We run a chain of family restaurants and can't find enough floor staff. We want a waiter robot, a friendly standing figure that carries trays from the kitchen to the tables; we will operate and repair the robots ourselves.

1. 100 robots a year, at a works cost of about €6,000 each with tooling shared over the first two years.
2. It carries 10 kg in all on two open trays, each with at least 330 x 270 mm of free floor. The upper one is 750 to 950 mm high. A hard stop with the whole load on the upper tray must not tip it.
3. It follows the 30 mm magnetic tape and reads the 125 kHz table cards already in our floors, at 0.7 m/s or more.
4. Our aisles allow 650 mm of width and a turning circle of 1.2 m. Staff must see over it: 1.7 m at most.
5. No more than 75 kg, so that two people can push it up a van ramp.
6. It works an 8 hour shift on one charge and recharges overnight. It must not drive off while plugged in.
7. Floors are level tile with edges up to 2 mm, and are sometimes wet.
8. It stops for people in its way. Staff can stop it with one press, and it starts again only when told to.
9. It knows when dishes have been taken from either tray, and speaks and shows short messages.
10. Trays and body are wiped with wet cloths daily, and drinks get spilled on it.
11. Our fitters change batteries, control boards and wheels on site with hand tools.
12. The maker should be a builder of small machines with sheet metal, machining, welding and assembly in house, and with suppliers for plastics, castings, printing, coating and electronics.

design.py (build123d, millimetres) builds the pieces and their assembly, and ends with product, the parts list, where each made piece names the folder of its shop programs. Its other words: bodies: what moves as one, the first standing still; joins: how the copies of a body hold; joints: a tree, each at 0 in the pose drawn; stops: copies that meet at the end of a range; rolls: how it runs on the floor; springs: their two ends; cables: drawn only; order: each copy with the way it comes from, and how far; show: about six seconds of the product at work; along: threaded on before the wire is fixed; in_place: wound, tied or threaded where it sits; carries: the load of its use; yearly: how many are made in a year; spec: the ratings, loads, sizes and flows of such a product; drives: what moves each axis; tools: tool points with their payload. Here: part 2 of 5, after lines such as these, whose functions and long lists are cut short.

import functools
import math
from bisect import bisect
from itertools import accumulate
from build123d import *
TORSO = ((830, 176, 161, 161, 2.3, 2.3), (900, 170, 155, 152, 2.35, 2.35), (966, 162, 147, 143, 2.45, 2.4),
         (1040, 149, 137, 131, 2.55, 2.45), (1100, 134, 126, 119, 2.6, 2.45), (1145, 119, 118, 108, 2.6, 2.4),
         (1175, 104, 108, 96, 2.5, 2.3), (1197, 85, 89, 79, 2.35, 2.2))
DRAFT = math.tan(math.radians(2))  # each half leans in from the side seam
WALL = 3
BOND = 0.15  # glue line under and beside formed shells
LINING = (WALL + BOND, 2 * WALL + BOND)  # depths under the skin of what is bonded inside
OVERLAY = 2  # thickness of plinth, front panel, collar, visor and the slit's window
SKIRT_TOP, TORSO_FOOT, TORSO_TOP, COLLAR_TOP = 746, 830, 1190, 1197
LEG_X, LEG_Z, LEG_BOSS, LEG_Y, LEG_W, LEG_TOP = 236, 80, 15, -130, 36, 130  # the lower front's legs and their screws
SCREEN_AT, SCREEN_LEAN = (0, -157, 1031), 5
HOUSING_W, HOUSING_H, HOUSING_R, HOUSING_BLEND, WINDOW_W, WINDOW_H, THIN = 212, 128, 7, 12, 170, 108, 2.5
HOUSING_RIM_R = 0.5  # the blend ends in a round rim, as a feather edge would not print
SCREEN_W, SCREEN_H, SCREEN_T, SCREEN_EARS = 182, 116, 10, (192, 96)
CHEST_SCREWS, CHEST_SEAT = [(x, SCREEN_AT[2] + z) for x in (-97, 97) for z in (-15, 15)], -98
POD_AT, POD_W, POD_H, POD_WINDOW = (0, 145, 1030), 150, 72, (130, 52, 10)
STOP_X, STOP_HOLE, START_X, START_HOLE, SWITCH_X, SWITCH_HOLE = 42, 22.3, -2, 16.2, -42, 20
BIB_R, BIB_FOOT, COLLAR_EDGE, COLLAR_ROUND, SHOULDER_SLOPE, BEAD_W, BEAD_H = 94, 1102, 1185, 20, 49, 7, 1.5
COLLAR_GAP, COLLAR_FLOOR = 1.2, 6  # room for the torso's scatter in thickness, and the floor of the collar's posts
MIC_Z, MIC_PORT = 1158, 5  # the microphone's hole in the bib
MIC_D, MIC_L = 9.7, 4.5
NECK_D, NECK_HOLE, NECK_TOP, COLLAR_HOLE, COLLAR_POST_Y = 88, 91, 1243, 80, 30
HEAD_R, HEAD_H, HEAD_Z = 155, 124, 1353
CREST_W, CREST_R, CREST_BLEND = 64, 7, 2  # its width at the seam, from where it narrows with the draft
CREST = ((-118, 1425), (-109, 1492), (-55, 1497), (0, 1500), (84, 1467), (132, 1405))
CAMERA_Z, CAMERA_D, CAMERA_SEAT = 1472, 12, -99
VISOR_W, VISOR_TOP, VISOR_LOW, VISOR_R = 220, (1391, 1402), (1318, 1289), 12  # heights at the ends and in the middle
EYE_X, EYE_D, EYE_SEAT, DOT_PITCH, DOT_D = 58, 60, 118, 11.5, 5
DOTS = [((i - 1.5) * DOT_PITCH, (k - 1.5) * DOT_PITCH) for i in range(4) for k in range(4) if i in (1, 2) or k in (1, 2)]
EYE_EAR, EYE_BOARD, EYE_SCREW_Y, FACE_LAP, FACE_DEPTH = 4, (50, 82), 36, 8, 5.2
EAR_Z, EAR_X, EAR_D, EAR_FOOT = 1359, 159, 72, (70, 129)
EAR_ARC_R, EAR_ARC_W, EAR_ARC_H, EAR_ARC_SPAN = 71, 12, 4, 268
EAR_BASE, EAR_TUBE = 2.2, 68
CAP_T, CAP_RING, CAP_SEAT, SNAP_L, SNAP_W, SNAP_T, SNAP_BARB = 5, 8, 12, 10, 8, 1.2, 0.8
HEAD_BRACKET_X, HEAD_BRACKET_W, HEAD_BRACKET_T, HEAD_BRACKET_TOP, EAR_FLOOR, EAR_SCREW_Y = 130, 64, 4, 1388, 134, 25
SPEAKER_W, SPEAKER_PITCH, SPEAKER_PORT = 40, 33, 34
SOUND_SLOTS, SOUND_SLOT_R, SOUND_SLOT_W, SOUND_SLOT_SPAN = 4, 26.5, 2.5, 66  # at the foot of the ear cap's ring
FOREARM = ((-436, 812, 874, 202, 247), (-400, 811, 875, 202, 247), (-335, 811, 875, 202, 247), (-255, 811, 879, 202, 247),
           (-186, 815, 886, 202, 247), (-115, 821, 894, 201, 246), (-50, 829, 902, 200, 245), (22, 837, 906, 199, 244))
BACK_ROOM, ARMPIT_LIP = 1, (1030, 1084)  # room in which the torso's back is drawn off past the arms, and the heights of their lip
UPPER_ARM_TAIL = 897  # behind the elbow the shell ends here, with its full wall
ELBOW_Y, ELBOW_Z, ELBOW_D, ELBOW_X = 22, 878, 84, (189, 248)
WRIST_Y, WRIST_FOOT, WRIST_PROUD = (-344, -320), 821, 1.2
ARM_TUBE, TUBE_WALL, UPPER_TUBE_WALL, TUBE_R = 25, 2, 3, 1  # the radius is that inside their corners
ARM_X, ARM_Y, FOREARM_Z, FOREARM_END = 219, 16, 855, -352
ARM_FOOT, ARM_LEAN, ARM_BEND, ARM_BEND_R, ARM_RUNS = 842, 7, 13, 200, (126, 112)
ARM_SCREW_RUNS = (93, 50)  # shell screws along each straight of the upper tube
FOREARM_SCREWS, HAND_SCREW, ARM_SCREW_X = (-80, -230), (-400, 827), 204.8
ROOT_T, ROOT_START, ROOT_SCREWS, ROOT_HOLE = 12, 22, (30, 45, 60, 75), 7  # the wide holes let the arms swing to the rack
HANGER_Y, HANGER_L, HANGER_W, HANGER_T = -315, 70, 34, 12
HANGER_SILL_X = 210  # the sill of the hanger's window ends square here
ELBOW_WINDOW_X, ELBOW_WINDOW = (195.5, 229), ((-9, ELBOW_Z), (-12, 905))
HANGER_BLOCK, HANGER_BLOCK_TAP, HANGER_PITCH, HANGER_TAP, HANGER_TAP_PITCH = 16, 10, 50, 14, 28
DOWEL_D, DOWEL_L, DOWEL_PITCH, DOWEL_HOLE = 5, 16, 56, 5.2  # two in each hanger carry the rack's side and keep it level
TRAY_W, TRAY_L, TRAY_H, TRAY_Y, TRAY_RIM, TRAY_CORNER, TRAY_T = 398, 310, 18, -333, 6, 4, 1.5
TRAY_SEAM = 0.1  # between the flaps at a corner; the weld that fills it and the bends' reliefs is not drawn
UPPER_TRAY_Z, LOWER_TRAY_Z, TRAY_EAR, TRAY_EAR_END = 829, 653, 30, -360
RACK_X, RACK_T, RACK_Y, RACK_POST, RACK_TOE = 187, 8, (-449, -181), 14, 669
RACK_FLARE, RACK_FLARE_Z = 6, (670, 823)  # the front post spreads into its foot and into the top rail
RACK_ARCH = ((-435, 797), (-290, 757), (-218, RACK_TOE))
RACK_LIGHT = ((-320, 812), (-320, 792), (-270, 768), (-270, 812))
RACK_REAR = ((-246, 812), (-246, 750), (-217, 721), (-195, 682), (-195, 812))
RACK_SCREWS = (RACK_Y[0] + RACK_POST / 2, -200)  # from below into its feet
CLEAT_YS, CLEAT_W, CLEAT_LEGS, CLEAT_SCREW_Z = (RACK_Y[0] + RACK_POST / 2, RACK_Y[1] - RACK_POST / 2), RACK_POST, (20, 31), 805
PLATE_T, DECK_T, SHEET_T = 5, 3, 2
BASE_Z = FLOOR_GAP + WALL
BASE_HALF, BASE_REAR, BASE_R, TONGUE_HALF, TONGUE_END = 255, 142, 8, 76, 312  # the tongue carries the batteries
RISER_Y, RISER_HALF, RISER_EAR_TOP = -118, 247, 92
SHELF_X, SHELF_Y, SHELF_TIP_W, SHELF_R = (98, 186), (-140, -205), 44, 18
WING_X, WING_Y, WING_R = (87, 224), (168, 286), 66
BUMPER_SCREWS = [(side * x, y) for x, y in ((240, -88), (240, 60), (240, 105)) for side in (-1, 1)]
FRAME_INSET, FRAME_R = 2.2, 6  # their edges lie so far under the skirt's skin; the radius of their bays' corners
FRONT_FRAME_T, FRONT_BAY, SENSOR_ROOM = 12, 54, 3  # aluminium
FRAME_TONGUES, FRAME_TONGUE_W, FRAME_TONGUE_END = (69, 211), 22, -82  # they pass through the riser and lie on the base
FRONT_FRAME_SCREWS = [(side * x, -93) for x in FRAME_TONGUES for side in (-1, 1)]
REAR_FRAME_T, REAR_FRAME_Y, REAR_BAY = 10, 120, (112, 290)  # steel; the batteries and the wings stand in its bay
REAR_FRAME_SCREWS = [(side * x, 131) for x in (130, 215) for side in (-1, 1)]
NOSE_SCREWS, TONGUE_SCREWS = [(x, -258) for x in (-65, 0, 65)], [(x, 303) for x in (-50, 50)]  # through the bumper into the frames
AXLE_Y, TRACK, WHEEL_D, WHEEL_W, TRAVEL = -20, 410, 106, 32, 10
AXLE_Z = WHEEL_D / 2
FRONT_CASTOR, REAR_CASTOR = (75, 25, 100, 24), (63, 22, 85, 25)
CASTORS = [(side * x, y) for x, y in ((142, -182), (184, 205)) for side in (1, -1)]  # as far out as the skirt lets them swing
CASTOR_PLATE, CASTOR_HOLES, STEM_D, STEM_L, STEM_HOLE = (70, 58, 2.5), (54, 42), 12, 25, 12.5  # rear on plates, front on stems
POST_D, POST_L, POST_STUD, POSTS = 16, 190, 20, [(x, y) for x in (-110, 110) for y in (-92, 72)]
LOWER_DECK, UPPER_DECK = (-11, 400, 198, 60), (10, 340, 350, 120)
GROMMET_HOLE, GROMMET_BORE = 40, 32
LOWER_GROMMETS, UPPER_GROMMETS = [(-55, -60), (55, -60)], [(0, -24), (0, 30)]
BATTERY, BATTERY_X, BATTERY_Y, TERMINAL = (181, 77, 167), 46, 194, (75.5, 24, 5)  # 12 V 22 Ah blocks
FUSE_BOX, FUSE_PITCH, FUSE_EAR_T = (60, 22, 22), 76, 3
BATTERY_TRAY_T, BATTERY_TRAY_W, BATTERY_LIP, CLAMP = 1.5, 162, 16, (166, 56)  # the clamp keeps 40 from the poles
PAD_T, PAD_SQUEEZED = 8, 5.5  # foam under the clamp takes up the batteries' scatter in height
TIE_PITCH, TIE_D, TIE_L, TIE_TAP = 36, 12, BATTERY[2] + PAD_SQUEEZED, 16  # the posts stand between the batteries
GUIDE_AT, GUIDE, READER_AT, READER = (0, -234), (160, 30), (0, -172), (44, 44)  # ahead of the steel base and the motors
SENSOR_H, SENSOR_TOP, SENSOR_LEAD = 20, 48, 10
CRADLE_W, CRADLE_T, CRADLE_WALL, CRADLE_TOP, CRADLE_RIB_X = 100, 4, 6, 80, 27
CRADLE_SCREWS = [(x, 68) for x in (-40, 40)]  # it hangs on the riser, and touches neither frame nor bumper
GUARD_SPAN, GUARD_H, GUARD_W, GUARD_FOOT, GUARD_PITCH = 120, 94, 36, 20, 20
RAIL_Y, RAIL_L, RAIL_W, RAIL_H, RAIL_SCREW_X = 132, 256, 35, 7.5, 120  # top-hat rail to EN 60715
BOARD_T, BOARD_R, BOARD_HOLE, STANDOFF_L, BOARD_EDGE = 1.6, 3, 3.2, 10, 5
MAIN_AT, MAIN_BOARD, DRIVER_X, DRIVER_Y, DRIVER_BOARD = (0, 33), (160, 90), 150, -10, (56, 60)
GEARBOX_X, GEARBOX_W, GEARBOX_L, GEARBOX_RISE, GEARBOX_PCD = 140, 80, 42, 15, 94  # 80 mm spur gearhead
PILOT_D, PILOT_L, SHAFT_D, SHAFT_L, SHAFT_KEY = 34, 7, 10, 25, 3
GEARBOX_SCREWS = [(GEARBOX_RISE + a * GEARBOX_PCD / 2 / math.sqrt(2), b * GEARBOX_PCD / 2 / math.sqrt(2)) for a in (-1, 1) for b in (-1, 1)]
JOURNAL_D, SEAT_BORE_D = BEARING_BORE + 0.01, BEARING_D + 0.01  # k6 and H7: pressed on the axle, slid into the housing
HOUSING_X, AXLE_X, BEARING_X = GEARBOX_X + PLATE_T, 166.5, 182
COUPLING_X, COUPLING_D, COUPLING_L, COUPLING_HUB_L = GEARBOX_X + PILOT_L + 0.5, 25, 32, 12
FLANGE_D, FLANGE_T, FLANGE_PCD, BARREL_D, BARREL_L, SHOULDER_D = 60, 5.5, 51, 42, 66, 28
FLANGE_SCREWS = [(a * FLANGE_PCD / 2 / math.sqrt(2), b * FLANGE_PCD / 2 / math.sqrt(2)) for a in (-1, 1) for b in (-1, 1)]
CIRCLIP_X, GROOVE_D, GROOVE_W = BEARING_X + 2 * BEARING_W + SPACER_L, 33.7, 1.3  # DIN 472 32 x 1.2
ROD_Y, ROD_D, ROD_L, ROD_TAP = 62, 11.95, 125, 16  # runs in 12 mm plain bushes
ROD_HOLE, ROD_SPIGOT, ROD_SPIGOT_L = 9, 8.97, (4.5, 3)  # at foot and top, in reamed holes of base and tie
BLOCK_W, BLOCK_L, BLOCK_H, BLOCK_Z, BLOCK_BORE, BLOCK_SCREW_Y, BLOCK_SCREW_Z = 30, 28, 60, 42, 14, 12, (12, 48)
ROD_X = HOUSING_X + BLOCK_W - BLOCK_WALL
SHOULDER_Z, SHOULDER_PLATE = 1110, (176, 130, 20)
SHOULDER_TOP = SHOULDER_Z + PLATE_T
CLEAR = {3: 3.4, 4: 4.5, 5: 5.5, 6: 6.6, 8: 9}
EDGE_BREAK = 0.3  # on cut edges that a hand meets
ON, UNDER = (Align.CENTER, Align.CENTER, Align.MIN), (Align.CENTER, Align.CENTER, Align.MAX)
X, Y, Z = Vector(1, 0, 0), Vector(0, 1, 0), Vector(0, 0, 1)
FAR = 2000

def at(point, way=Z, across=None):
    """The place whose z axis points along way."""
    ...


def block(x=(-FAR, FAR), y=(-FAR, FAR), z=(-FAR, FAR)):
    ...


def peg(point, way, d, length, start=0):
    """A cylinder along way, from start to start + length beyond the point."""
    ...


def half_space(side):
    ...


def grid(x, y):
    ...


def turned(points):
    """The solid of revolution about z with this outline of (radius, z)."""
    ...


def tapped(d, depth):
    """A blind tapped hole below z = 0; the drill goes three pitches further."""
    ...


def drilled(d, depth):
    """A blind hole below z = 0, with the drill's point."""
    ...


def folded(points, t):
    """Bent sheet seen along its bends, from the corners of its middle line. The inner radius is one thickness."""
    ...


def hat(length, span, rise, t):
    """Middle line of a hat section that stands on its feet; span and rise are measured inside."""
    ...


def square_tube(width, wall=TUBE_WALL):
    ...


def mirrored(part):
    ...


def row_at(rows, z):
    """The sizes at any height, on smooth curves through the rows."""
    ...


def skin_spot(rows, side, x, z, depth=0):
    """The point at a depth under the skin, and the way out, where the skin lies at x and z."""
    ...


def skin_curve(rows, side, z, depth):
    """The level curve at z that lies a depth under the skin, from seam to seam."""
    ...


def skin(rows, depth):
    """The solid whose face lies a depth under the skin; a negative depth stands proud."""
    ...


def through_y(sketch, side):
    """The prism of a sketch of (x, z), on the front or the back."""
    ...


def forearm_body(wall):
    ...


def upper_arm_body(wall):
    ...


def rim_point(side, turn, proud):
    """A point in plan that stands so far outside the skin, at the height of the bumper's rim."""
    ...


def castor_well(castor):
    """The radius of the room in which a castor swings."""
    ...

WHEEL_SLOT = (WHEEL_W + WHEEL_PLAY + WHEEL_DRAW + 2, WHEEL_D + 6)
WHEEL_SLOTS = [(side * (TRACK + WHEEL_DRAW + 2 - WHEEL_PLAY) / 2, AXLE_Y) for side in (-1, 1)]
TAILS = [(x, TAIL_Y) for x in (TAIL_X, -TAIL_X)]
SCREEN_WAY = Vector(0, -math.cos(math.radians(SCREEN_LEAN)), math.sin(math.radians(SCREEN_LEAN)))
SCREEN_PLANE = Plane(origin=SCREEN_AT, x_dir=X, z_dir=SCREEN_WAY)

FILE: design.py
def make_screen_housing():
    with BuildPart() as housing:
        with BuildSketch(SCREEN_PLANE):
            RectangleRounded(HOUSING_W, HOUSING_H, HOUSING_R)
        extrude(amount=-90)
        fillet(housing.faces().sort_by(Axis(SCREEN_AT, SCREEN_WAY))[-1].edges(), THIN)
        add(skin(TORSO, WALL / 2))  # the blend runs out just under the chest's face
        fillet(housing.edges(Select.NEW), HOUSING_BLEND)
        with BuildSketch(SCREEN_PLANE.offset(-THIN)):
            RectangleRounded(HOUSING_W - 2 * THIN, HOUSING_H - 2 * THIN, HOUSING_R - THIN)
        extrude(amount=-90, mode=Mode.SUBTRACT)
        with BuildSketch(SCREEN_PLANE):
            RectangleRounded(WINDOW_W, WINDOW_H, 1.5)
        extrude(amount=-THIN, mode=Mode.SUBTRACT)
        with BuildSketch(SCREEN_PLANE.offset(-THIN)):
            with Locations(*grid(*SCREEN_EARS)):
                Circle(4)
                Circle(1.15, mode=Mode.SUBTRACT)
        extrude(amount=2 - SCREEN_T)
        for x, z in CHEST_SCREWS:
            face = SCREEN_AT[1] + (z - SCREEN_AT[2]) * math.tan(math.radians(SCREEN_LEAN))
            add(block(x=(x - math.copysign(5, x), x + math.copysign(7.5, x)), y=(face + 1.5, -60), z=(z - 5, z + 5)))
            add(peg((x, -60, z), -Y, 3.4, 75), mode=Mode.SUBTRACT)
        add(skin(TORSO, -BOND), mode=Mode.SUBTRACT)
        seat = housing.faces().filter_by(GeomType.BSPLINE).sort_by(SortBy.AREA)[-1]
        fillet(seat.outer_wire().edges(), HOUSING_RIM_R)
    return housing.part


POD_PLANE = Plane(origin=POD_AT, x_dir=X, z_dir=Y)


def make_switch_pod():
    with BuildPart() as pod:
        with BuildSketch(POD_PLANE):
            RectangleRounded(POD_W, POD_H, 16)
        extrude(amount=-60)
        fillet(pod.faces().sort_by(Axis.Y)[-1].edges(), 3)
        with BuildSketch(POD_PLANE.offset(-2)):
            RectangleRounded(POD_W - 12, POD_H - 12, 10)
        extrude(amount=-60, mode=Mode.SUBTRACT)
        with BuildSketch(POD_PLANE):
            for x, d in ((STOP_X, STOP_HOLE), (START_X, START_HOLE), (SWITCH_X, SWITCH_HOLE)):
                with Locations((x, 0)):
                    Circle(d / 2)
        extrude(amount=-2, mode=Mode.SUBTRACT)
        add(skin(TORSO, -BOND), mode=Mode.SUBTRACT)
    return pod.part


MIC_FACE, MIC_WAY = skin_spot(TORSO, -1, 0, MIC_Z)
MIC_AT = MIC_FACE - MIC_WAY * (MIC_L + 0.2)


def collar_body(depth, top, radius):
    """The shoulders, a depth under the skin, with a flat top and a rounded rim."""
    slope = math.radians(SHOULDER_SLOPE)
    levels = [(top - drop, depth) for drop in (105, 90, 75, 60, 46, 34, 24, 17, 11)]
    for turn in (slope * k / 4.5 for k in (4.5, 3.5, 2.5, 1.5, 0.5)):
        levels.append((top - radius * (math.cos(slope / 9) - math.cos(turn)), depth + radius * (1 - math.cos(slope - turn))))
    return Solid.make_loft([Wire([skin_curve(TORSO, side, *level) for side in (-1, 1)]) for level in levels])


def collar_zone(inset):
    """The band round the neck and the bib, inset from their edge."""
    edge = COLLAR_EDGE + inset * math.sin(math.radians(SHOULDER_SLOPE))
    bib = peg((0, -20, BIB_FOOT + BIB_R), -Y, 2 * (BIB_R - inset), 200) & block(z=(0, edge + 1))
    return bib.fuse(block(z=(edge, FAR)))


def make_collar():
    under, face = COLLAR_TOP - WALL, -COLLAR_GAP - OVERLAY
    with BuildPart() as collar:
        add(skin(TORSO, face - BEAD_H))
        add(collar_zone(BEAD_W), mode=Mode.SUBTRACT)
        add(collar_body(face, COLLAR_TOP, COLLAR_ROUND))
        add(collar_zone(0), mode=Mode.INTERSECT)
        add(collar_body(-COLLAR_GAP, under, COLLAR_ROUND - WALL), mode=Mode.SUBTRACT)
        add([peg((0, 0, under), Z, COLLAR_HOLE, WALL), peg(MIC_FACE, MIC_WAY, MIC_PORT, 10)], mode=Mode.SUBTRACT)
        for y in (-COLLAR_POST_Y, COLLAR_POST_Y):
            add(peg((0, y, SHOULDER_TOP), Z, 13, under - SHOULDER_TOP))
            add(block(x=(-5, 5), y=(y, y * 1.8), z=(under - 8, under)))
            add([peg((0, y, SHOULDER_TOP), Z, CLEAR[4], COLLAR_FLOOR), peg((0, y, SHOULDER_TOP + COLLAR_FLOOR), Z, 8.5, 100)], mode=Mode.SUBTRACT)
    return collar.part


def make_neck_sleeve():
    outer, spigot, bore, high = NECK_D / 2, COLLAR_HOLE / 2 - 0.15, COLLAR_HOLE / 2 - 2, NECK_TOP - COLLAR_TOP
    return turned([(bore, 0.3 - WALL), (spigot - 0.5, 0.3 - WALL), (spigot, 0.8 - WALL), (spigot, 0), (outer, 0), (outer, high),
                   (outer - THIN, high), (outer - THIN, 6), (bore, 2)])


# ======== Head ========

@functools.cache
def head_body(depth):
    with BuildPart() as body:
        with BuildSketch(Plane.YZ):
            with Locations((0, HEAD_Z)):
                Ellipse(HEAD_R - depth, HEAD_H - depth)
            split(bisect_by=Plane.YZ)
        revolve(axis=Axis.Z)
    return body.part.rotate(Axis.Z, -8)


def crest(side, depth):
    """The front or back half of the ridge, which narrows away from the seam."""
    foot, brow, rise, crown, fall, tail = CREST
    end, half = (foot, tail)[side > 0], CREST_W / 2 - depth
    with BuildPart() as ridge:
        with BuildSketch(Plane.YZ):
            with BuildLine():
                ThreePointArc(*((crown, rise, brow) if side < 0 else (crown, fall, tail)))
                Polyline(*[brow] * (side < 0), end, (end[0] - side * 20, HEAD_Z), (-side * 10, HEAD_Z), (-side * 10, crown[1] + 0.5), crown)
            make_face()
            if depth:
                offset(amount=-depth, kind=Kind.INTERSECTION)
        extrude(amount=CREST_W, both=True)
        with BuildSketch():
            Polygon((-half, 0), (half, 0), (half - DRAFT * HEAD_R, side * HEAD_R), (DRAFT * HEAD_R - half, side * HEAD_R), align=None)
        extrude(amount=FAR, dir=Z, mode=Mode.INTERSECT)
        fillet([e for e in ridge.edges() if e.center().Z > end[1] + 5 and abs(e.center().Y) > 5], CREST_R - depth)
    return ridge.part


@functools.cache
def helmet(side, depth):
    """Half the head with its crest, a depth under its outer face."""
    with BuildPart() as half:
        add(head_body(depth) & block(y=(0, side * FAR)))
        add(crest(side, depth))
        if not depth:
            dome = half.faces().filter_by(GeomType.REVOLUTION).edges()
            fillet([e for e in dome if e.center().Z > CREST[-1][1] and abs(e.center().X) < CREST_W and abs(e.center().Y) > 1], CREST_BLEND)
    return half.part


def visor_outline(grow):
    half = VISOR_W / 2 + grow
    (top_end, top), (low_end, low) = [z + grow for z in VISOR_TOP], [z - grow for z in VISOR_LOW]
    with BuildSketch() as outline:
        with BuildLine():
            ThreePointArc((-half, top_end), (0, top), (half, top_end))
            Line((half, top_end), (half, low_end))
            ThreePointArc((half, low_end), (0, low), (-half, low_end))
            Line((-half, low_end), (-half, top_end))
        make_face()
        fillet(outline.vertices(), max(VISOR_R + grow, VISOR_R / 2))
    return outline.sketch


def eye_holes(d):
    return [peg((side * EYE_X, -100, HEAD_Z), -Y, d, 70) for side in (-1, 1)]


def head(side):
    with BuildPart() as half:
        add(helmet(side, 0) & half_space(side))
        add(helmet(side, WALL), mode=Mode.SUBTRACT)
        add([peg((-FAR / 2, 0, EAR_Z), X, EAR_TUBE + 2 * BOND, FAR), peg((0, 0, COLLAR_TOP), Z, NECK_HOLE, 80)], mode=Mode.SUBTRACT)
    return half.part


def make_head_front():
    with BuildPart() as front:
        add(head(-1))
        add(through_y(visor_outline(BOND), -1), mode=Mode.SUBTRACT)
        add(peg((0, CAMERA_SEAT, CAMERA_Z), -Y, CAMERA_D + 0.2, 30), mode=Mode.SUBTRACT)
    return front.part


def make_head_back():
    return head(1)


def make_face_frame():
    """It is bonded behind the head's window, and carries the visor and both eyes."""
    screws = [Vector(side * EYE_X, -EYE_SEAT, HEAD_Z + z) for side in (-1, 1) for z in (-EYE_SCREW_Y, EYE_SCREW_Y)]
    with BuildPart() as frame:
        add(through_y(visor_outline(FACE_LAP), -1) & head_body(LINING[0]))
        add(through_y(visor_outline(-0.5), -1) & head_body(OVERLAY + BOND))
        add(head_body(FACE_DEPTH), mode=Mode.SUBTRACT)
        add([peg(p, -Y, 8, 50) & head_body(WALL + 1) for p in screws])
        add([*eye_holes(EYE_D), *[peg(p, -Y, 2.3, 9) for p in screws]], mode=Mode.SUBTRACT)
    return frame.part


@functools.cache
def ear():
    """The left ear: a cone and a raised arc on the head, and a well that passes through it to the bracket."""
    seat, place = (EAR_D - CAP_SEAT) / 2, at((0, 0, EAR_Z), X)
    foot = Vector(HEAD_BRACKET_X, 0, EAR_Z)
    with BuildPart() as boss:
        with BuildSketch(Plane.YZ.offset(100)):
            SlotArc(Edge.make_circle(EAR_ARC_R, start_angle=90 - EAR_ARC_SPAN / 2, end_angle=90 + EAR_ARC_SPAN / 2).translate((0, EAR_Z)), EAR_ARC_W)
        extrude(amount=70)
        add(head_body(-EAR_ARC_H), mode=Mode.INTERSECT)
        add(peg((100, 0, EAR_Z), X, 2 * EAR_ARC_R + 2, 70) & head_body(-EAR_BASE))
        add(place * turned([(0, 100), (EAR_FOOT[0], 100), EAR_FOOT, (EAR_D / 2, EAR_X), (0, EAR_X)]))
        add(head_body(-BOND), mode=Mode.SUBTRACT)
        add(peg(foot, X, EAR_TUBE, EAR_X - HEAD_BRACKET_X - 1))
        add(place * turned([(0, EAR_FLOOR), (seat + 1.5, EAR_FLOOR), (seat + 1.5, EAR_X - SNAP_L), (seat, EAR_X - SNAP_L),
                            (seat, EAR_X - 0.8), (seat + 0.8, EAR_X), (seat + 0.8, EAR_X + 9), (0, EAR_X + 9)]), mode=Mode.SUBTRACT)
        add([peg(foot, X, SPEAKER_PORT, 10, -1), *[peg(foot + Y * y, X, CLEAR[4], 10, -1) for y in (-EAR_SCREW_Y, EAR_SCREW_Y)]], mode=Mode.SUBTRACT)
        add([peg(foot + Vector(0, y, z), X, CLEAR[4], 1.5) for y, z in grid(SPEAKER_PITCH, SPEAKER_PITCH)], mode=Mode.SUBTRACT)  # over the speaker's screws
    return boss.part


def make_ear_shell_a():
    """In front on the left, behind on the right."""
    return ear() & half_space(-1)


def make_ear_shell_b():
    """Behind on the left, in front on the right."""
    return ear() & half_space(1)


def make_visor():
    with BuildPart() as visor:
        add(head_body(0))
        add(through_y(visor_outline(0), -1), mode=Mode.INTERSECT)
        add([head_body(OVERLAY), *eye_holes(EYE_D)], mode=Mode.SUBTRACT)
    return visor.part


# The eyes' own frames: z looks forward, x toward the ear.
EYES = [at((side * EYE_X, -EYE_SEAT, HEAD_Z), -Y, X * side) for side in (1, -1)]
GUIDE_D, GUIDE_T = 46, 2  # light guide's plate
DOT_PLAY, GUIDE_PLAY = 0.8, 1.6  # on the diameters of its pins and its plate, for the scatter of two prints


def make_eye():
    with BuildPart() as eye:
        Cylinder(EYE_D / 2 - 0.3, 50, align=ON)
        add(EYES[0].inverse() * head_body(0), mode=Mode.INTERSECT)
        with BuildSketch():
            Circle(EYE_D / 2 - 0.3)
            SlotCenterToCenter(2 * EYE_SCREW_Y, 9, rotation=90)
        extrude(amount=-1)
        with Locations((0, -EYE_SCREW_Y), (0, EYE_SCREW_Y)):
            Cylinder(4, EYE_EAR, align=UNDER)
            Hole(CLEAR[3] / 2)
        with Locations((0, 0, -1)):
            Cylinder((GUIDE_D + GUIDE_PLAY) / 2, GUIDE_T, align=ON, mode=Mode.SUBTRACT)
        with Locations(*DOTS):
            Hole((DOT_D + DOT_PLAY) / 2)
    return eye.part


def make_light_guide():
    with BuildPart() as guide:
        with Locations(*DOTS):
            Cylinder(DOT_D / 2, 50, align=ON)
        with Locations((0, 0, -1)):
            Cylinder(GUIDE_D / 2, GUIDE_T, align=ON)
        add(EYES[0].inverse() * head_body(-0.3), mode=Mode.INTERSECT)
    return guide.part


def snap_cap(d):
    """A round cap with a raised ring, on a spigot with four snap fingers. Their barbs slope at 45 degrees, so that it can be prised off."""
    rim, seat, pilot = d / 2, (d - CAP_SEAT) / 2 - 0.1, (d - CAP_SEAT) / 2 - 0.25
    with BuildPart() as cap:
        with BuildSketch(Plane.XZ):
            with BuildLine():
                Polyline((0, CAP_T), (0, CAP_T - THIN), (seat - 6, 0), (rim, 0), (rim, 2))
                ThreePointArc((rim, 2), (rim - CAP_RING / 2, CAP_T), (rim - CAP_RING, THIN))
                TangentArc((0, CAP_T), (rim - CAP_RING, THIN), tangent=(1, 0))
            make_face()
        revolve(axis=Axis.Z)
        root, rise = -SNAP_L - 0.1, SNAP_BARB + 0.1
        finger = turned([(seat - SNAP_T, 0), (seat, 0), (seat, root), (seat + rise, root - rise), (seat + rise, root - rise - 0.4),
                         (seat - 0.3, root - 3.4), (seat - SNAP_T, root - 3.4)]) & block(x=(0, FAR), y=(-SNAP_W / 2, SNAP_W / 2))
        spigot = turned([(pilot - 1.8, 0), (pilot, 0), (pilot, 0.5 - SNAP_L), (pilot - 0.5, -SNAP_L), (pilot - 1.8, -SNAP_L)])
        spigot &= block(x=(SNAP_W / 2 + 1, FAR), y=(SNAP_W / 2 + 1, FAR))
        add([part.rotate(Axis.Z, angle) for part in (finger, spigot) for angle in range(45, 360, 90)])
    return cap.part


def make_ear_cap():
    with BuildPart() as cap:
        add(snap_cap(EAR_D))
        with BuildSketch():
            for k in range(SOUND_SLOTS):
                middle = k * 360 / SOUND_SLOTS
                SlotArc(Edge.make_circle(SOUND_SLOT_R, start_angle=middle - SOUND_SLOT_SPAN / 2, end_angle=middle + SOUND_SLOT_SPAN / 2), SOUND_SLOT_W)
        extrude(amount=CAP_T, mode=Mode.SUBTRACT)
    return cap.part


def make_elbow_cap():
    return snap_cap(ELBOW_D)


# ======== Arms ========

def lean(angle):
    return Vector(-math.sin(math.radians(angle)), 0, math.cos(math.radians(angle)))


# Middle line of the upper arm's tube: foot, start and end of the bend, top.
ARM_PATH = list(accumulate([Vector(ARM_X, ARM_Y, ARM_FOOT), lean(ARM_LEAN) * ARM_RUNS[0],
                            lean(ARM_LEAN + ARM_BEND / 2) * (2 * ARM_BEND_R * math.sin(math.radians(ARM_BEND / 2))),
                            lean(ARM_LEAN + ARM_BEND) * ARM_RUNS[1]]))
UPPER_ARM_SCREWS = [ARM_PATH[0] + lean(ARM_LEAN) * ARM_SCREW_RUNS[0], ARM_PATH[2] + lean(ARM_LEAN + ARM_BEND) * ARM_SCREW_RUNS[1]]
UPPER_ARM_SEAT = ARM_TUBE / 2 + 4.5
HANGER_TOP = FOREARM_Z - ARM_TUBE / 2 - HANGER_BLOCK
HANGER_Z = HANGER_TOP - HANGER_T / 2
HAND_SCREWS = [*[(y, FOREARM_Z) for y in FOREARM_SCREWS], HAND_SCREW]


def flank(proud):
    """The torso's left outline, so much wider, as (x, z)."""
    edge = [(row_at(TORSO, z)[1] + proud, z) for z in range(1000, COLLAR_EDGE, 20)]
    with BuildSketch() as view:
        with BuildLine():
            Spline(*edge)
            Polyline(edge[-1], (0, edge[-1][1]), (0, edge[0][1]), edge[0])
        make_face()
    return view.sketch


@functools.cache
def upper_arm_shell():
    """Where its inner wall runs into the torso, it ends in a lip that lies along it."""
    lip = extrude(Plane.XZ * flank(BACK_ROOM + THIN), amount=100, both=True) & block(z=ARMPIT_LIP)
    with BuildPart() as arm:
        add(upper_arm_body(0))
        add(upper_arm_body(THIN), mode=Mode.SUBTRACT)
        add(lip & upper_arm_body(THIN / 2))
        for screw in UPPER_ARM_SCREWS:
            add([peg(screw, Y * side, 12, 60, ARM_TUBE / 2) & upper_arm_body(THIN / 2) for side in (-1, 1)])
            add([peg(screw, Y, 4, 60), peg(screw, Y, 7.5, 60, UPPER_ARM_SEAT), peg(screw, -Y, 2.8, 24)], mode=Mode.SUBTRACT)
        add(skin(TORSO, -0.5), mode=Mode.SUBTRACT)
        add(through_y(flank(BACK_ROOM), 1), mode=Mode.SUBTRACT)
        add(peg((0, ELBOW_Y, ELBOW_Z), X, ELBOW_D + 1.2, 300), mode=Mode.SUBTRACT)
        add([block(y=(-FAR, ELBOW_Y), z=(0, FOREARM[-1][2] + 0.5)), block(z=(0, UPPER_ARM_TAIL))], mode=Mode.SUBTRACT)
    return arm.part


def make_left_upper_arm_front():
    return upper_arm_shell() & block(y=(ARM_Y - 0.1, -FAR))


def make_left_upper_arm_back():
    return upper_arm_shell() & block(y=(ARM_Y + 0.1, FAR))


def make_right_upper_arm_front():
    return mirrored(make_left_upper_arm_front())


def make_right_upper_arm_back():
    return mirrored(make_left_upper_arm_back())


@functools.cache
def forearm_shell():
    """Elbow barrel, forearm, wrist band and hand. The tray's ear and the rack's hanger enter without touching."""
    inner, outer = ELBOW_X
    elbow, seat, face = Vector(0, ELBOW_Y, ELBOW_Z), (ELBOW_D - CAP_SEAT) / 2, ARM_TUBE / 2
    barrel = turned([(0, inner), (ELBOW_D / 2 - 2, inner), (ELBOW_D / 2, inner + 2), (ELBOW_D / 2, outer), (0, outer)])
    room = turned([(0, inner + THIN), (ELBOW_D / 2 - THIN, inner + THIN), (ELBOW_D / 2 - THIN, outer - SNAP_L), (seat, outer - SNAP_L),
                   (seat, outer - 0.8), (seat + 0.8, outer), (seat + 0.8, outer + 1), (0, outer + 1)])
    rim = UPPER_TRAY_Z + TRAY_H - TRAY_T / 2
    with BuildPart() as arm:
        add([forearm_body(0), at(elbow, X, Z) * barrel])
        add(forearm_body(-WRIST_PROUD) & block(y=WRIST_Y, z=(WRIST_FOOT, FAR)))
        add([forearm_body(THIN), at(elbow, X, Z) * room], mode=Mode.SUBTRACT)
        for y, z in HAND_SCREWS:
            screw, gap = Vector(ARM_X, y, z), face if y > FOREARM_END else 0.1
            add([peg(screw, X * side, 11, 40, gap) & forearm_body(THIN / 2) for side in (-1, 1)])
            add([peg(screw, -X, 4, 30), peg((ARM_SCREW_X, y, z), -X, 7.5, 10), peg(screw, X, 2.8, 24.5)], mode=Mode.SUBTRACT)
        for front, low in ELBOW_WINDOW:
            add(block(x=ELBOW_WINDOW_X, y=(front, ARM_Y + face + 2), z=(low, FAR)), mode=Mode.SUBTRACT)
        add(block(x=(0, TRAY_W / 2 + TRAY_EAR + 2), y=(-FAR, TRAY_EAR_END + 3), z=(rim - 3, rim + 2.5)), mode=Mode.SUBTRACT)
        for x, low in ((ARM_X - 4, HANGER_Z - HANGER_T / 2 - 1.5), (HANGER_SILL_X, 0)):
            add(block(x=(0, x), y=(HANGER_Y - HANGER_L / 2 - 1.5, HANGER_Y + HANGER_L / 2 + 1.5), z=(low, HANGER_TOP + 1.5)), mode=Mode.SUBTRACT)
    return arm.part


def make_left_forearm_inner():
    return forearm_shell() & block(x=(0, ARM_X - 0.1))


def make_left_forearm_outer():
    return forearm_shell() & block(x=(ARM_X + 0.1, FAR))


def make_right_forearm_inner():
    return mirrored(make_left_forearm_inner())


def make_right_forearm_outer():
    return mirrored(make_left_forearm_outer())


def make_upper_arm_tube():
    foot, start, end, top = ARM_PATH
    with BuildPart() as tube:
        with BuildLine() as path:
            Line(foot, start)
            TangentArc(start, end, tangent=lean(ARM_LEAN))
            Line(end, top)
        sweep(at(foot, lean(ARM_LEAN), Y) * square_tube(ARM_TUBE, UPPER_TUBE_WALL), path.line)
        add([peg(screw, Y, CLEAR[4], 40, -20) for screw in UPPER_ARM_SCREWS], mode=Mode.SUBTRACT)
    return tube.part


FOREARM_L = ARM_Y - ARM_TUBE / 2 - FOREARM_END


def make_forearm_tube():
    """Runs along its own y from the front end."""
    with BuildPart() as tube:
        extrude(Plane.XZ * square_tube(ARM_TUBE), amount=-FOREARM_L)
        add([peg((0, y - FOREARM_END, 0), X, CLEAR[4], 40, -20) for y in FOREARM_SCREWS], mode=Mode.SUBTRACT)
    return tube.part


ROOT_Z, ROOT_MITRE = SHOULDER_Z - ROOT_T / 2, ARM_LEAN + ARM_BEND
ROOT_END = ARM_PATH[3].X + (ARM_PATH[3].Z - ROOT_Z) * math.tan(math.radians(ROOT_MITRE)) - ARM_TUBE / 2 / math.cos(math.radians(ROOT_MITRE))


def make_arm_root():
    slant = ROOT_T / 2 * math.tan(math.radians(ROOT_MITRE))
    with BuildPart() as root:
        with BuildSketch(Plane.XZ):
            Polygon((ROOT_START, -ROOT_T / 2), (ROOT_END + slant, -ROOT_T / 2), (ROOT_END - slant, ROOT_T / 2), (ROOT_START, ROOT_T / 2), align=None)
        extrude(amount=ARM_TUBE / 2, both=True)
        with Locations(*[(x, 0) for x in ROOT_SCREWS]):
            Hole(6 / 2)  # M6
    return root.part


HANGER_ENDS, HANGER_TAPS, DOWELS = ((-pitch / 2, pitch / 2) for pitch in (HANGER_PITCH, HANGER_TAP_PITCH, DOWEL_PITCH))
DOWEL_SEAT = DOWEL_L - RACK_T + 2  # the depth of its hole
HANGER_SCREWS = [(ARM_X - RACK_X - RACK_T, y) for y in HANGER_ENDS]
SUNK_D = {5: 11.2}  # head of a countersunk screw to ISO 10642


def make_hanger_block():
    """It is welded under the forearm's tube."""
    with BuildPart() as bar:
        Box(HANGER_BLOCK, HANGER_L, HANGER_BLOCK, align=ON)
        add([at((0, y, 0), -Z) * tapped(5, HANGER_BLOCK_TAP) for y in HANGER_ENDS], mode=Mode.SUBTRACT)
    return bar.part


def hanger_outline():
    with BuildSketch() as outline:
        with Locations((HANGER_W / 2, 0)):
            RectangleRounded(HANGER_W, HANGER_L, 2)
    return outline.sketch


def make_rack_hanger():
    with BuildPart() as hanger:
        extrude(hanger_outline(), amount=HANGER_T, dir=Z)
        with Locations(*[at((x, y, 0), -Z) for x, y in HANGER_SCREWS]):
            CounterSinkHole(CLEAR[5] / 2, SUNK_D[5] / 2, counter_sink_angle=90)
        add([at((0, y, HANGER_T / 2), -X) * tapped(5, HANGER_TAP) for y in HANGER_TAPS], mode=Mode.SUBTRACT)
        add([at((0, y, HANGER_T / 2), -X) * drilled(DOWEL_D, DOWEL_SEAT) for y in DOWELS], mode=Mode.SUBTRACT)
    return hanger.part


# ======== Rack ========

TRAY_SCREWS = [(side * (RACK_X + RACK_T / 2), y - TRAY_Y) for side in (-1, 1) for y in RACK_SCREWS]
TRAY_FLOOR = (TRAY_W - 4 * TRAY_T, TRAY_L - 4 * TRAY_T)  # its flat part


def tray_wall(size, rim):
    """Middle line of one wall, from the tray's middle; rim is how far its top is turned out."""
    wall, top = (size - TRAY_T) / 2, TRAY_H - TRAY_T / 2
    return [(0, TRAY_T / 2), (wall, TRAY_T / 2), *([(wall, top), (size / 2 + rim, top)] if rim else [(wall, TRAY_H)])]


TRAY_LAP = TRAY_L / 2 - TRAY_T - TRAY_SEAM  # the side walls end inside the end walls
TRAY_BRIM = (TRAY_W / 2 + TRAY_T, TRAY_L / 2 + TRAY_T)  # where the rims' flat parts begin
TRAY_RELIEF, TRAY_RELIEF_Z = 2, TRAY_H - 4
UPPER_TRAY_SIDES = [(-TRAY_LAP, TRAY_EAR_END - TRAY_Y, TRAY_EAR), (TRAY_EAR_END - TRAY_Y, TRAY_LAP, 0)]
LOWER_TRAY_SIDES = [(-TRAY_LAP, TRAY_LAP, TRAY_RIM)]

def side_rim(y0, y1, rim):
    """The flat part of a side wall's rim, from x = 0; at the tray's ends it runs on round the corner."""
    y0, y1 = (math.copysign(TRAY_L / 2 + TRAY_RIM, y) if abs(y) == TRAY_LAP else y for y in (y0, y1))
    with BuildSketch() as outline:
        with Locations((0, y0)):
            Rectangle(rim - TRAY_T, y1 - y0, align=Align.MIN)
        fillet(outline.vertices().group_by(Axis.X)[-1], TRAY_CORNER)
    return outline.sketch


def is_brink(edge, sides):
    """Whether a level edge of a tray is the cut edge of a rim, or the top of a wall that has none."""
    x, y, z = edge @ 0.5
    on_rim = z > TRAY_H - 2 * TRAY_T and (abs(x) > TRAY_BRIM[0] + 1 or abs(y) > TRAY_BRIM[1] + 1)
    on_wall = math.isclose(z, TRAY_H) and any(y0 < y < y1 for y0, y1, rim in sides if not rim)
    return edge.length > TRAY_RIM and (on_rim or on_wall)


def tray(sides):
    """sides: (from y, to y, rim) for each stretch of the side walls. The flaps meet at the corners, which are welded shut."""
    floor_x, floor_y = TRAY_FLOOR
    with BuildPart() as part:
        extrude(Plane.YZ * folded(tray_wall(TRAY_L, TRAY_RIM), TRAY_T), amount=TRAY_W / 2, both=True)
        with Locations((0, TRAY_BRIM[1], TRAY_H)):
            Box(2 * (TRAY_BRIM[0] - TRAY_SEAM), TRAY_RIM - TRAY_T, TRAY_T, align=(Align.CENTER, Align.MIN, Align.MAX))
        add([block(x=(side * floor_x / 2, side * FAR), z=(0, 2 * TRAY_T)) for side in (-1, 1)], mode=Mode.SUBTRACT)
        mirror(about=Plane.XZ)
        for y0, y1, rim in sides:
            with BuildPart(mode=Mode.PRIVATE) as wall:
                extrude(Plane.XZ.offset(-y0) * folded(tray_wall(TRAY_W, rim and TRAY_T + 0.5), TRAY_T), amount=y1 - y0, dir=Y)
                add([block(y=(side * floor_y / 2, side * FAR), z=(0, 2 * TRAY_T)) for side in (-1, 1)], mode=Mode.SUBTRACT)
                if rim:
                    extrude(Pos(TRAY_BRIM[0], 0, TRAY_H) * side_rim(y0, y1, rim), amount=TRAY_T, dir=-Z)
                else:
                    add(block(y=(y0, y0 + TRAY_RELIEF), z=(TRAY_RELIEF_Z, FAR)), mode=Mode.SUBTRACT)
            add([wall.part, mirrored(wall.part)])
        chamfer([edge for edge in part.edges().filter_by(Plane.XY) if is_brink(edge, sides)], EDGE_BREAK)
    return part.part


def make_upper_tray():
    return tray(UPPER_TRAY_SIDES)


def make_lower_tray():
    with BuildPart() as part:
        add(tray(LOWER_TRAY_SIDES))
        with Locations(*TRAY_SCREWS):
            Hole(CLEAR[4] / 2)
    return part.part


CLEAT_LINE = [(-CLEAT_LEGS[0], -TRAY_T / 2), (-TRAY_T / 2, -TRAY_T / 2), (-TRAY_T / 2, -CLEAT_LEGS[1])]


def make_tray_cleat():
    """Spot welded under the upper tray, so that no screw stands in it; x = 0 is the rack's inner face."""
    with BuildPart() as cleat:
        add(bent(CLEAT_LINE, TRAY_T, CLEAT_W))
        add(peg((0, 0, CLEAT_SCREW_Z - UPPER_TRAY_Z), -X, CLEAR[4], TRAY_T), mode=Mode.SUBTRACT)
    return cleat.part


RACK_FOOT, RACK_TAP = LOWER_TRAY_Z + TRAY_T, 9


def rack_outline():
    """Seen from the side, as (y, z). It stands in the lower tray on two feet, so that a cloth reaches the tray's wall."""
    (front, rear), (spring, crown, toe), (head, knee, bow, heel, back) = RACK_Y, RACK_ARCH, RACK_REAR
    with BuildSketch() as windows:
        with BuildLine():
            ThreePointArc(spring, crown, toe)
            Polyline(toe, (toe[0], RACK_FOOT - 10), (spring[0], RACK_FOOT - 10), spring)
        make_face()
        with BuildLine():
            ThreePointArc(knee, bow, heel)
            Polyline(heel, back, head, knee)
        make_face()
        Polygon(*RACK_LIGHT, align=None)
        fillet(windows.vertices(), 5)
    with BuildSketch() as side:
        with Locations(((front + rear) / 2, (RACK_FOOT + UPPER_TRAY_Z) / 2)):
            RectangleRounded(rear - front, UPPER_TRAY_Z - RACK_FOOT, 1.5)
        add(windows.sketch, mode=Mode.SUBTRACT)
        foot, rail = RACK_FLARE_Z
        for y, way, end, z in ((front, -1, RACK_FOOT, foot), (front + RACK_POST, 1, RACK_FOOT, foot), (front, -1, UPPER_TRAY_Z, rail)):
            toe, neck = y + way * RACK_FLARE, z + math.copysign(RACK_FLARE, z - end)
            with BuildLine():
                Polyline((toe, z), (toe, end), (front + RACK_POST / 2, end), (front + RACK_POST / 2, neck), (y, neck))
                TangentArc((y, neck), (toe, z), tangent=(0, z - neck))
            make_face()
    return side.sketch


RACK_HANGER_HOLES, RACK_DOWELS = ([(HANGER_Y + y, HANGER_Z) for y in places] for places in (HANGER_TAPS, DOWELS))
CLEAT_SCREWS = [(y, CLEAT_SCREW_Z) for y in CLEAT_YS]


def make_rack_side():
    with BuildPart() as side:
        extrude(rack_outline(), amount=RACK_T, dir=Z)
        for d, places in ((CLEAR[5], RACK_HANGER_HOLES), (DOWEL_HOLE, RACK_DOWELS), (4, CLEAT_SCREWS)):  # the last are M4
            with Locations(*places):
                Hole(d / 2)
        add([at((y, RACK_FOOT, RACK_T / 2), -Y) * tapped(4, RACK_TAP) for y in RACK_SCREWS], mode=Mode.SUBTRACT)
    return side.part


# ======== Chassis ========

def plate(outline, thickness, *holes):
    """A flat piece; holes are (diameter, places)."""
    with BuildPart() as part:
        extrude(outline, amount=thickness, dir=Z)
        for d, places in holes:
            with Locations(*places):
                Hole(d / 2)
    return part.part


RODS = [(side * ROD_X, AXLE_Y + y) for side in (1, -1) for y in (-ROD_Y, ROD_Y)]
TIES = [(0, BATTERY_Y + side * TIE_PITCH / 2) for side in (-1, 1)]
GUARD_HOLES = [(x, -GUARD_SPAN / 2 - SHEET_T - GUARD_FOOT + 7) for x in (-GUARD_PITCH / 2, GUARD_PITCH / 2)]
GUARD_SCREWS = [(side * TRACK / 2 + x, AXLE_Y - y) for side in (1, -1) for x, y in GUARD_HOLES]
SENSORS = ((GUIDE_AT, GUIDE), (READER_AT, READER))
BASE_TAPS = {4: GUARD_SCREWS, 5: BUMPER_SCREWS}
SHELF_Z, WING_Z = FRONT_CASTOR[2] - BASE_Z, REAR_CASTOR[2] - BASE_Z
CRANK_REACH = 1.5 * PLATE_T  # that of a bend from its corner
CRANK_Y, CRANK_X = RISER_Y + PLATE_T / 2, WING_X[0] + PLATE_T / 2
RISER_EAR_R, LEG_HOLE = 8, 9
# The front frame's tongues pass through windows that are cut right through the bend
RISER_WINDOWS = [side * x for x in FRAME_TONGUES for side in (-1, 1)]
RISER_WINDOW_W, RISER_WINDOW_TOP, BEND_RELIEF = FRAME_TONGUE_W + 2, PLATE_T + FRONT_FRAME_T + 1, 3


def crank_line(rise):
    """Middle line of the two bends that lift a shelf or a wing off the floor."""
    return [(-CRANK_REACH - 1, PLATE_T / 2), (0, PLATE_T / 2), (0, rise + PLATE_T / 2), (CRANK_REACH + 1, rise + PLATE_T / 2)]


def floor_outline():
    """The pan's floor, as far as its bends."""
    front = CRANK_Y + CRANK_REACH
    with BuildSketch() as floor:
        for half, y0, y1 in ((BASE_HALF, front + BEND_RELIEF, BASE_REAR), (TONGUE_HALF, front, TONGUE_END)):
            with Locations((0, y0)):
                RectangleRounded(2 * half, y1 - y0, BASE_R, align=(Align.CENTER, Align.MIN))
        fillet([v for v in floor.vertices() if math.dist((abs(v.X), v.Y), (TONGUE_HALF, BASE_REAR)) < 1], BASE_R)
        for half, y0, y1 in ((RISER_HALF, front, front + BEND_RELIEF), (CRANK_X - CRANK_REACH, *WING_Y)):
            with Locations((0, y0)):
                Rectangle(2 * half, y1 - y0, align=(Align.CENTER, Align.MIN))
        with Locations(*WHEEL_SLOTS):
            RectangleRounded(*WHEEL_SLOT, 4, mode=Mode.SUBTRACT)
        with Locations((-GEARBOX_X, AXLE_Y), (GEARBOX_X, AXLE_Y)):
            RectangleRounded(2 * GEARBOX_L + 16, GEARBOX_W + 12, 5, mode=Mode.SUBTRACT)
        for d, places in ((8, POSTS), (6, TIES + FRONT_FRAME_SCREWS + REAR_FRAME_SCREWS), (5, TONGUE_SCREWS)):
            with Locations(*places):
                Circle(CLEAR[d] / 2, mode=Mode.SUBTRACT)
    return floor.sketch


def shelf_outline():
    """From its bend on: an arm over each front castor, which ends short of the probes. Its middle is cut back, away from the floor sensors."""
    (inner, outer), (middle, front), back, x = SHELF_X, SHELF_Y, CRANK_Y - CRANK_REACH, CASTORS[0][0]
    half = [(outer, back), (outer, middle), (x + SHELF_TIP_W / 2, front), (x - SHELF_TIP_W / 2, front), (inner, middle)]
    with BuildSketch() as shelf:
        Polygon(*[(-x, y) for x, y in half], *half[::-1], align=None)
        fillet([v for v in shelf.vertices() if v.Y < back - 1], SHELF_R)
        with Locations(*CASTORS[:2]):
            Circle(STEM_HOLE / 2, mode=Mode.SUBTRACT)
    return shelf.sketch


def wing_outline():
    """Over the left rear castor, from its bend on."""
    with BuildSketch() as wing:
        with Locations((CRANK_X + CRANK_REACH, WING_Y[0])):
            Rectangle(WING_X[1] - CRANK_X - CRANK_REACH, WING_Y[1] - WING_Y[0], align=Align.MIN)
        front, rear = wing.vertices().group_by(Axis.X)[-1].sort_by(Axis.Y)
        fillet(rear, WING_R)
        fillet(wing.vertices().sort_by_distance(front)[0], BASE_R)
        with Locations(CASTORS[2]), Locations(*grid(*CASTOR_HOLES)):
            Circle(CLEAR[6] / 2, mode=Mode.SUBTRACT)
    return wing.sketch


def make_base_plate():
    ear_top, window_end = RISER_EAR_TOP - BASE_Z, CRANK_Y + CRANK_REACH + BEND_RELIEF
    with BuildPart() as wing:
        extrude(Plane((CRANK_X, WING_Y[0], 0), x_dir=X, z_dir=-Y) * folded(crank_line(WING_Z), PLATE_T), amount=WING_Y[1] - WING_Y[0], dir=Y)
        extrude(Pos(0, 0, WING_Z) * wing_outline(), amount=PLATE_T, dir=Z)
        add(peg((*TAILS[0], WING_Z), Z, 5, PLATE_T), mode=Mode.SUBTRACT)  # M5
    with BuildPart() as base:
        extrude(Plane((0, CRANK_Y, 0), x_dir=-Y, z_dir=-X) * folded(crank_line(SHELF_Z), PLATE_T), amount=RISER_HALF, both=True)
        add([block(x=(side * SHELF_X[1], side * FAR), z=(ear_top, FAR)) for side in (-1, 1)], mode=Mode.SUBTRACT)
        fillet([e for e in base.edges().filter_by(Axis.Y) if abs(e.center().X) > RISER_HALF - 1 and e.center().Z > ear_top - 1], RISER_EAR_R)
        extrude(Pos(0, 0, SHELF_Z) * shelf_outline(), amount=PLATE_T, dir=Z)
        extrude(floor_outline(), amount=PLATE_T, dir=Z)
        add([wing.part, mirrored(wing.part)])
        for x in RISER_WINDOWS:
            add(block(x=(x - RISER_WINDOW_W / 2, x + RISER_WINDOW_W / 2), y=(-FAR, window_end), z=(0, RISER_WINDOW_TOP)), mode=Mode.SUBTRACT)
        for d, places in ((ROD_HOLE, RODS), *BASE_TAPS.items()):
            add([peg(spot, Z, d, PLATE_T) for spot in places], mode=Mode.SUBTRACT)
        for d, places in ((LEG_HOLE, [(side * LEG_X, LEG_Z) for side in (-1, 1)]), (5, CRADLE_SCREWS)):  # the second are M5
            add([peg((x, RISER_Y, z - BASE_Z), Y, d, PLATE_T) for x, z in places], mode=Mode.SUBTRACT)
    return base.part


def frame_blank(side, y):
    """All that lies beyond y inside the bumper's wall, in front or behind; its edge is a chain of arcs."""
    points = [rim_point(side, turn, -FRAME_INSET) for turn in range(-78, 79, 6)]
    with BuildSketch() as blank:
        with BuildLine():
            for k in range(0, len(points) - 1, 2):
                ThreePointArc(*points[k:k + 3])
            Line(points[-1], points[0])
        make_face()
        with Locations((0, y + side * FAR / 2)):
            Rectangle(FAR, FAR, mode=Mode.INTERSECT)
    return blank.sketch


def front_frame_outline():
    """It rings both castors and the floor sensors. Its back bears on the riser, beside four tongues."""
    well, guide = castor_well(FRONT_CASTOR), [size + 2 * SENSOR_ROOM for size in GUIDE]
    with BuildSketch() as frame:
        add(frame_blank(-1, RISER_Y))
        with Locations(*CASTORS[:2]):
            Circle(well, mode=Mode.SUBTRACT)
            Rectangle(SHELF_X[1] - SHELF_X[0], FAR, align=(Align.CENTER, Align.MIN), mode=Mode.SUBTRACT)
        with Locations(GUIDE_AT):
            RectangleRounded(*guide, FRAME_R, mode=Mode.SUBTRACT)
            Rectangle(2 * FRONT_BAY, FAR, align=(Align.CENTER, Align.MIN), mode=Mode.SUBTRACT)
        with Locations(*[(x, RISER_Y) for x in RISER_WINDOWS]):
            Rectangle(FRAME_TONGUE_W, FRAME_TONGUE_END - RISER_Y, align=(Align.CENTER, Align.MIN))
        chamfer(frame.vertices().group_by(Axis.Y)[-1], 2)
    return frame.sketch


def rear_frame_outline():
    """It rings both castors, and lies on the base's floor and on its tongue."""
    with BuildSketch() as frame:
        add(frame_blank(1, REAR_FRAME_Y))
        with Locations(*CASTORS[2:]):
            Circle(castor_well(REAR_CASTOR), mode=Mode.SUBTRACT)
        RectangleRounded(2 * REAR_BAY[0], 2 * REAR_BAY[1], 2 * FRAME_R, mode=Mode.SUBTRACT)
        fillet(frame.vertices().group_by(Axis.Y)[0], FRAME_R)
    return frame.sketch


def make_front_frame():
    return plate(front_frame_outline(), FRONT_FRAME_T, (6, FRONT_FRAME_SCREWS), (5, NOSE_SCREWS))


def make_rear_frame():
    return plate(rear_frame_outline(), REAR_FRAME_T, (6, REAR_FRAME_SCREWS), (5, TONGUE_SCREWS))


def bent(line, thickness, width, *holes):
    """A strip bent along a middle line of (x, z), with upright holes."""
    with BuildPart() as part:
        extrude(Plane.XZ * folded(line, thickness), amount=width / 2, both=True)
        for d, places in holes:
            with Locations(*places):
                Hole(d / 2)
    return part.part


def sensor_holes(size):
    return [(side * (size[0] / 2 - 9), 0) for side in (-1, 1)]


SENSOR_SCREWS = [(x0 + x, y0 + y) for (x0, y0), size in SENSORS for x, y in sensor_holes(size)]


def make_sensor_cradle():
    """Plastic, so that no metal lies round the guide sensor or the card reader."""
    deck, wall = SENSOR_TOP + CRADLE_T, RISER_Y - CRADLE_WALL
    with BuildPart() as cradle:
        with BuildSketch(Plane.XY.offset(SENSOR_TOP)):
            with Locations((0, RISER_Y)):
                Rectangle(CRADLE_W, RISER_Y - GUIDE_AT[1], align=(Align.CENTER, Align.MAX))
            with Locations(GUIDE_AT):
                RectangleRounded(*GUIDE, 4)
            for d, places in ((CLEAR[4], SENSOR_SCREWS), (SENSOR_LEAD, [spot for spot, _ in SENSORS])):
                with Locations(*places):
                    Circle(d / 2, mode=Mode.SUBTRACT)
        extrude(amount=CRADLE_T)
        add(block(x=(-CRADLE_W / 2, CRADLE_W / 2), y=(wall, RISER_Y), z=(deck, CRADLE_TOP)))
        with BuildSketch(Plane.YZ.offset(CRADLE_RIB_X), Plane.YZ.offset(-CRADLE_RIB_X)):
            tip = GUIDE_AT[1] - GUIDE[1] / 2
            Polygon((tip, deck), (wall, deck), (wall, CRADLE_TOP), (tip, deck + CRADLE_T), align=None)
        extrude(amount=CRADLE_T / 2, both=True)
        add([peg((x, RISER_Y, z), -Y, CLEAR[5], CRADLE_WALL) for x, z in CRADLE_SCREWS], mode=Mode.SUBTRACT)
    return cradle.part


GUARD_LINE = [*hat(GUARD_SPAN + 2 * (SHEET_T + GUARD_FOOT), GUARD_SPAN, GUARD_H, SHEET_T)[:4], ((GUARD_SPAN + SHEET_T) / 2, GUARD_H - 50)]


def make_splash_guard():
    return bent(GUARD_LINE, SHEET_T, GUARD_W, (CLEAR[4], [(y, x) for x, y in GUARD_HOLES]))


BATTERY_HALF = BATTERY[0] / 2 + 2 + BATTERY_TRAY_T / 2
BATTERY_LINE = [(-BATTERY_HALF, BATTERY_LIP), (-BATTERY_HALF, BATTERY_TRAY_T / 2), (BATTERY_HALF, BATTERY_TRAY_T / 2), (BATTERY_HALF, BATTERY_LIP)]
TIE_HOLES, FUSE_SCREWS = [(x, y - BATTERY_Y) for x, y in TIES], [(side * FUSE_PITCH / 2, 0) for side in (-1, 1)]


def make_battery_tray():
    return bent(BATTERY_LINE, BATTERY_TRAY_T, BATTERY_TRAY_W, (CLEAR[6], [(y, x) for x, y in TIE_HOLES]))


def make_battery_post():
    with BuildPart() as post:
        Cylinder(TIE_D / 2, TIE_L, align=ON)
        add([at((0, 0, z), way) * tapped(6, TIE_TAP) for z, way in ((0, -Z), (TIE_L, Z))], mode=Mode.SUBTRACT)
    return post.part


def clamp_outline(post_hole):
    with BuildSketch() as outline:
        RectangleRounded(*CLAMP, 6)
        with Locations(*TIE_HOLES):
            Circle(post_hole / 2, mode=Mode.SUBTRACT)
    return outline.sketch


def make_battery_clamp():
    return plate(clamp_outline(CLEAR[6]), PLATE_T, (4, FUSE_SCREWS))


def make_battery_pad():
    return plate(clamp_outline(TIE_D + 1), PAD_T)


POST_TAP, POST_CROSS_HOLE = 21, 5  # the cross hole takes a tommy bar


def stud(d, foot, length):
    """Outline of a threaded end that rises from a shoulder at foot, with its relief groove."""
    root, relief = d / 2 - 0.9, 2
    return [(root, foot), (root, foot + relief), (d / 2, foot + relief), (d / 2, foot + length - 1), (d / 2 - 1, foot + length), (0, foot + length)]


def make_deck_post():
    r = POST_D / 2
    with BuildPart() as post:
        add(turned([(0, 0), (r - 0.5, 0), (r, 0.5), (r, POST_L - 0.5), (r - 0.5, POST_L), *stud(8, POST_L, POST_STUD)]))
        add(at((0, 0, 0), -Z) * tapped(8, POST_TAP), mode=Mode.SUBTRACT)
        add(peg((0, 0, POST_L / 2), X, POST_CROSS_HOLE, 20, -10), mode=Mode.SUBTRACT)
    return post.part


DRIVER_HOLES, MAIN_CORNERS = (grid(x - 2 * BOARD_EDGE, y - 2 * BOARD_EDGE) for x, y in (DRIVER_BOARD, MAIN_BOARD))
MAIN_HOLES = MAIN_CORNERS + [(0, y) for _, y in MAIN_CORNERS[:2]]
DRIVERS = [(side * DRIVER_X, DRIVER_Y) for side in (1, -1)]
STANDOFFS = [(x0 + x, y0 + y) for (x0, y0), holes in ((MAIN_AT, MAIN_HOLES), *((spot, DRIVER_HOLES) for spot in DRIVERS)) for x, y in holes]
STANDOFF_D = 4.2
RAIL_SCREWS = [(x, RAIL_Y) for x in (-RAIL_SCREW_X, RAIL_SCREW_X)]


def deck_outline(size, grommets):
    with BuildSketch() as deck:
        with Locations((0, size[0])):
            RectangleRounded(*size[1:])
        with Locations(*POSTS):
            Circle(CLEAR[8] / 2, mode=Mode.SUBTRACT)
        with Locations(*grommets):
            Circle(GROMMET_HOLE / 2, mode=Mode.SUBTRACT)
    return deck.sketch


def make_lower_deck():
    return plate(deck_outline(LOWER_DECK, LOWER_GROMMETS), DECK_T, (STANDOFF_D, STANDOFFS))


def make_upper_deck():
    return plate(deck_outline(UPPER_DECK, UPPER_GROMMETS), DECK_T, (CLEAR[4], RAIL_SCREWS))


def board(size, holes):
    with BuildPart() as part:
        with BuildSketch():
            RectangleRounded(*size, BOARD_R)
            with Locations(*holes):
                Circle(BOARD_HOLE / 2, mode=Mode.SUBTRACT)
        extrude(amount=BOARD_T)
    return part.part


EYE_HOLES = [(0, -EYE_SCREW_Y), (0, EYE_SCREW_Y)]


def make_main_board():
    return board(MAIN_BOARD, MAIN_HOLES)


def make_motor_driver():
    return board(DRIVER_BOARD, DRIVER_HOLES)


def make_eye_board():
    return board(EYE_BOARD, EYE_HOLES)


# ======== Wheel drive: each piece's z runs outward along the axle, and its x up; those on the rods are drawn upright, z up ========

BLOCK_SCREWS = [(BLOCK_Z + z - AXLE_Z, side * (ROD_Y - BLOCK_SCREW_Y)) for side in (-1, 1) for z in BLOCK_SCREW_Z]


def motor_bracket_outline():
    with BuildSketch() as bracket:
        with Locations((GEARBOX_RISE, 0)):
            RectangleRounded(GEARBOX_W + 6, GEARBOX_W + 6, 6)
        with Locations((BLOCK_Z + BLOCK_H / 2 - AXLE_Z, 0)):
            RectangleRounded(BLOCK_H, 2 * ROD_Y + 16, 4)
        Circle(PILOT_D / 2 + 0.2, mode=Mode.SUBTRACT)
        with Locations(*GEARBOX_SCREWS, *BLOCK_SCREWS):
            Circle(CLEAR[5] / 2, mode=Mode.SUBTRACT)
    return bracket.sketch


def make_motor_bracket():
    return plate(motor_bracket_outline(), PLATE_T, (4, FLANGE_SCREWS))


SEAT_FOOT, GROOVE_FOOT, REGISTER_D, REGISTER_L = BEARING_X - HOUSING_X, CIRCLIP_X - HOUSING_X, PILOT_D + 0.05, 3


def make_bearing_housing():
    flange, barrel, seat, register = FLANGE_D / 2, BARREL_D / 2, SEAT_BORE_D / 2, REGISTER_D / 2
    with BuildPart() as housing:
        add(turned([(register + 0.5, 0), (flange - 0.5, 0), (flange, 0.5), (flange, FLANGE_T), (barrel, FLANGE_T), (barrel, BARREL_L - 0.5),
                    (barrel - 0.5, BARREL_L), (seat + 0.5, BARREL_L), (seat, BARREL_L - 0.5), (seat, GROOVE_FOOT + GROOVE_W),
                    (GROOVE_D / 2, GROOVE_FOOT + GROOVE_W), (GROOVE_D / 2, GROOVE_FOOT), (seat, GROOVE_FOOT), (seat, SEAT_FOOT),
                    (SHOULDER_D / 2, SEAT_FOOT), (SHOULDER_D / 2, REGISTER_L), (register, REGISTER_L), (register, 0.5)]))
        with Locations(*FLANGE_SCREWS):
            Hole(CLEAR[4] / 2)
    return housing.part


STUB_L, COLLAR_END, JOURNAL_END = COUPLING_X + COUPLING_L - AXLE_X, BEARING_X - AXLE_X, CIRCLIP_X + 1 - AXLE_X
AXLE_TAP = 14
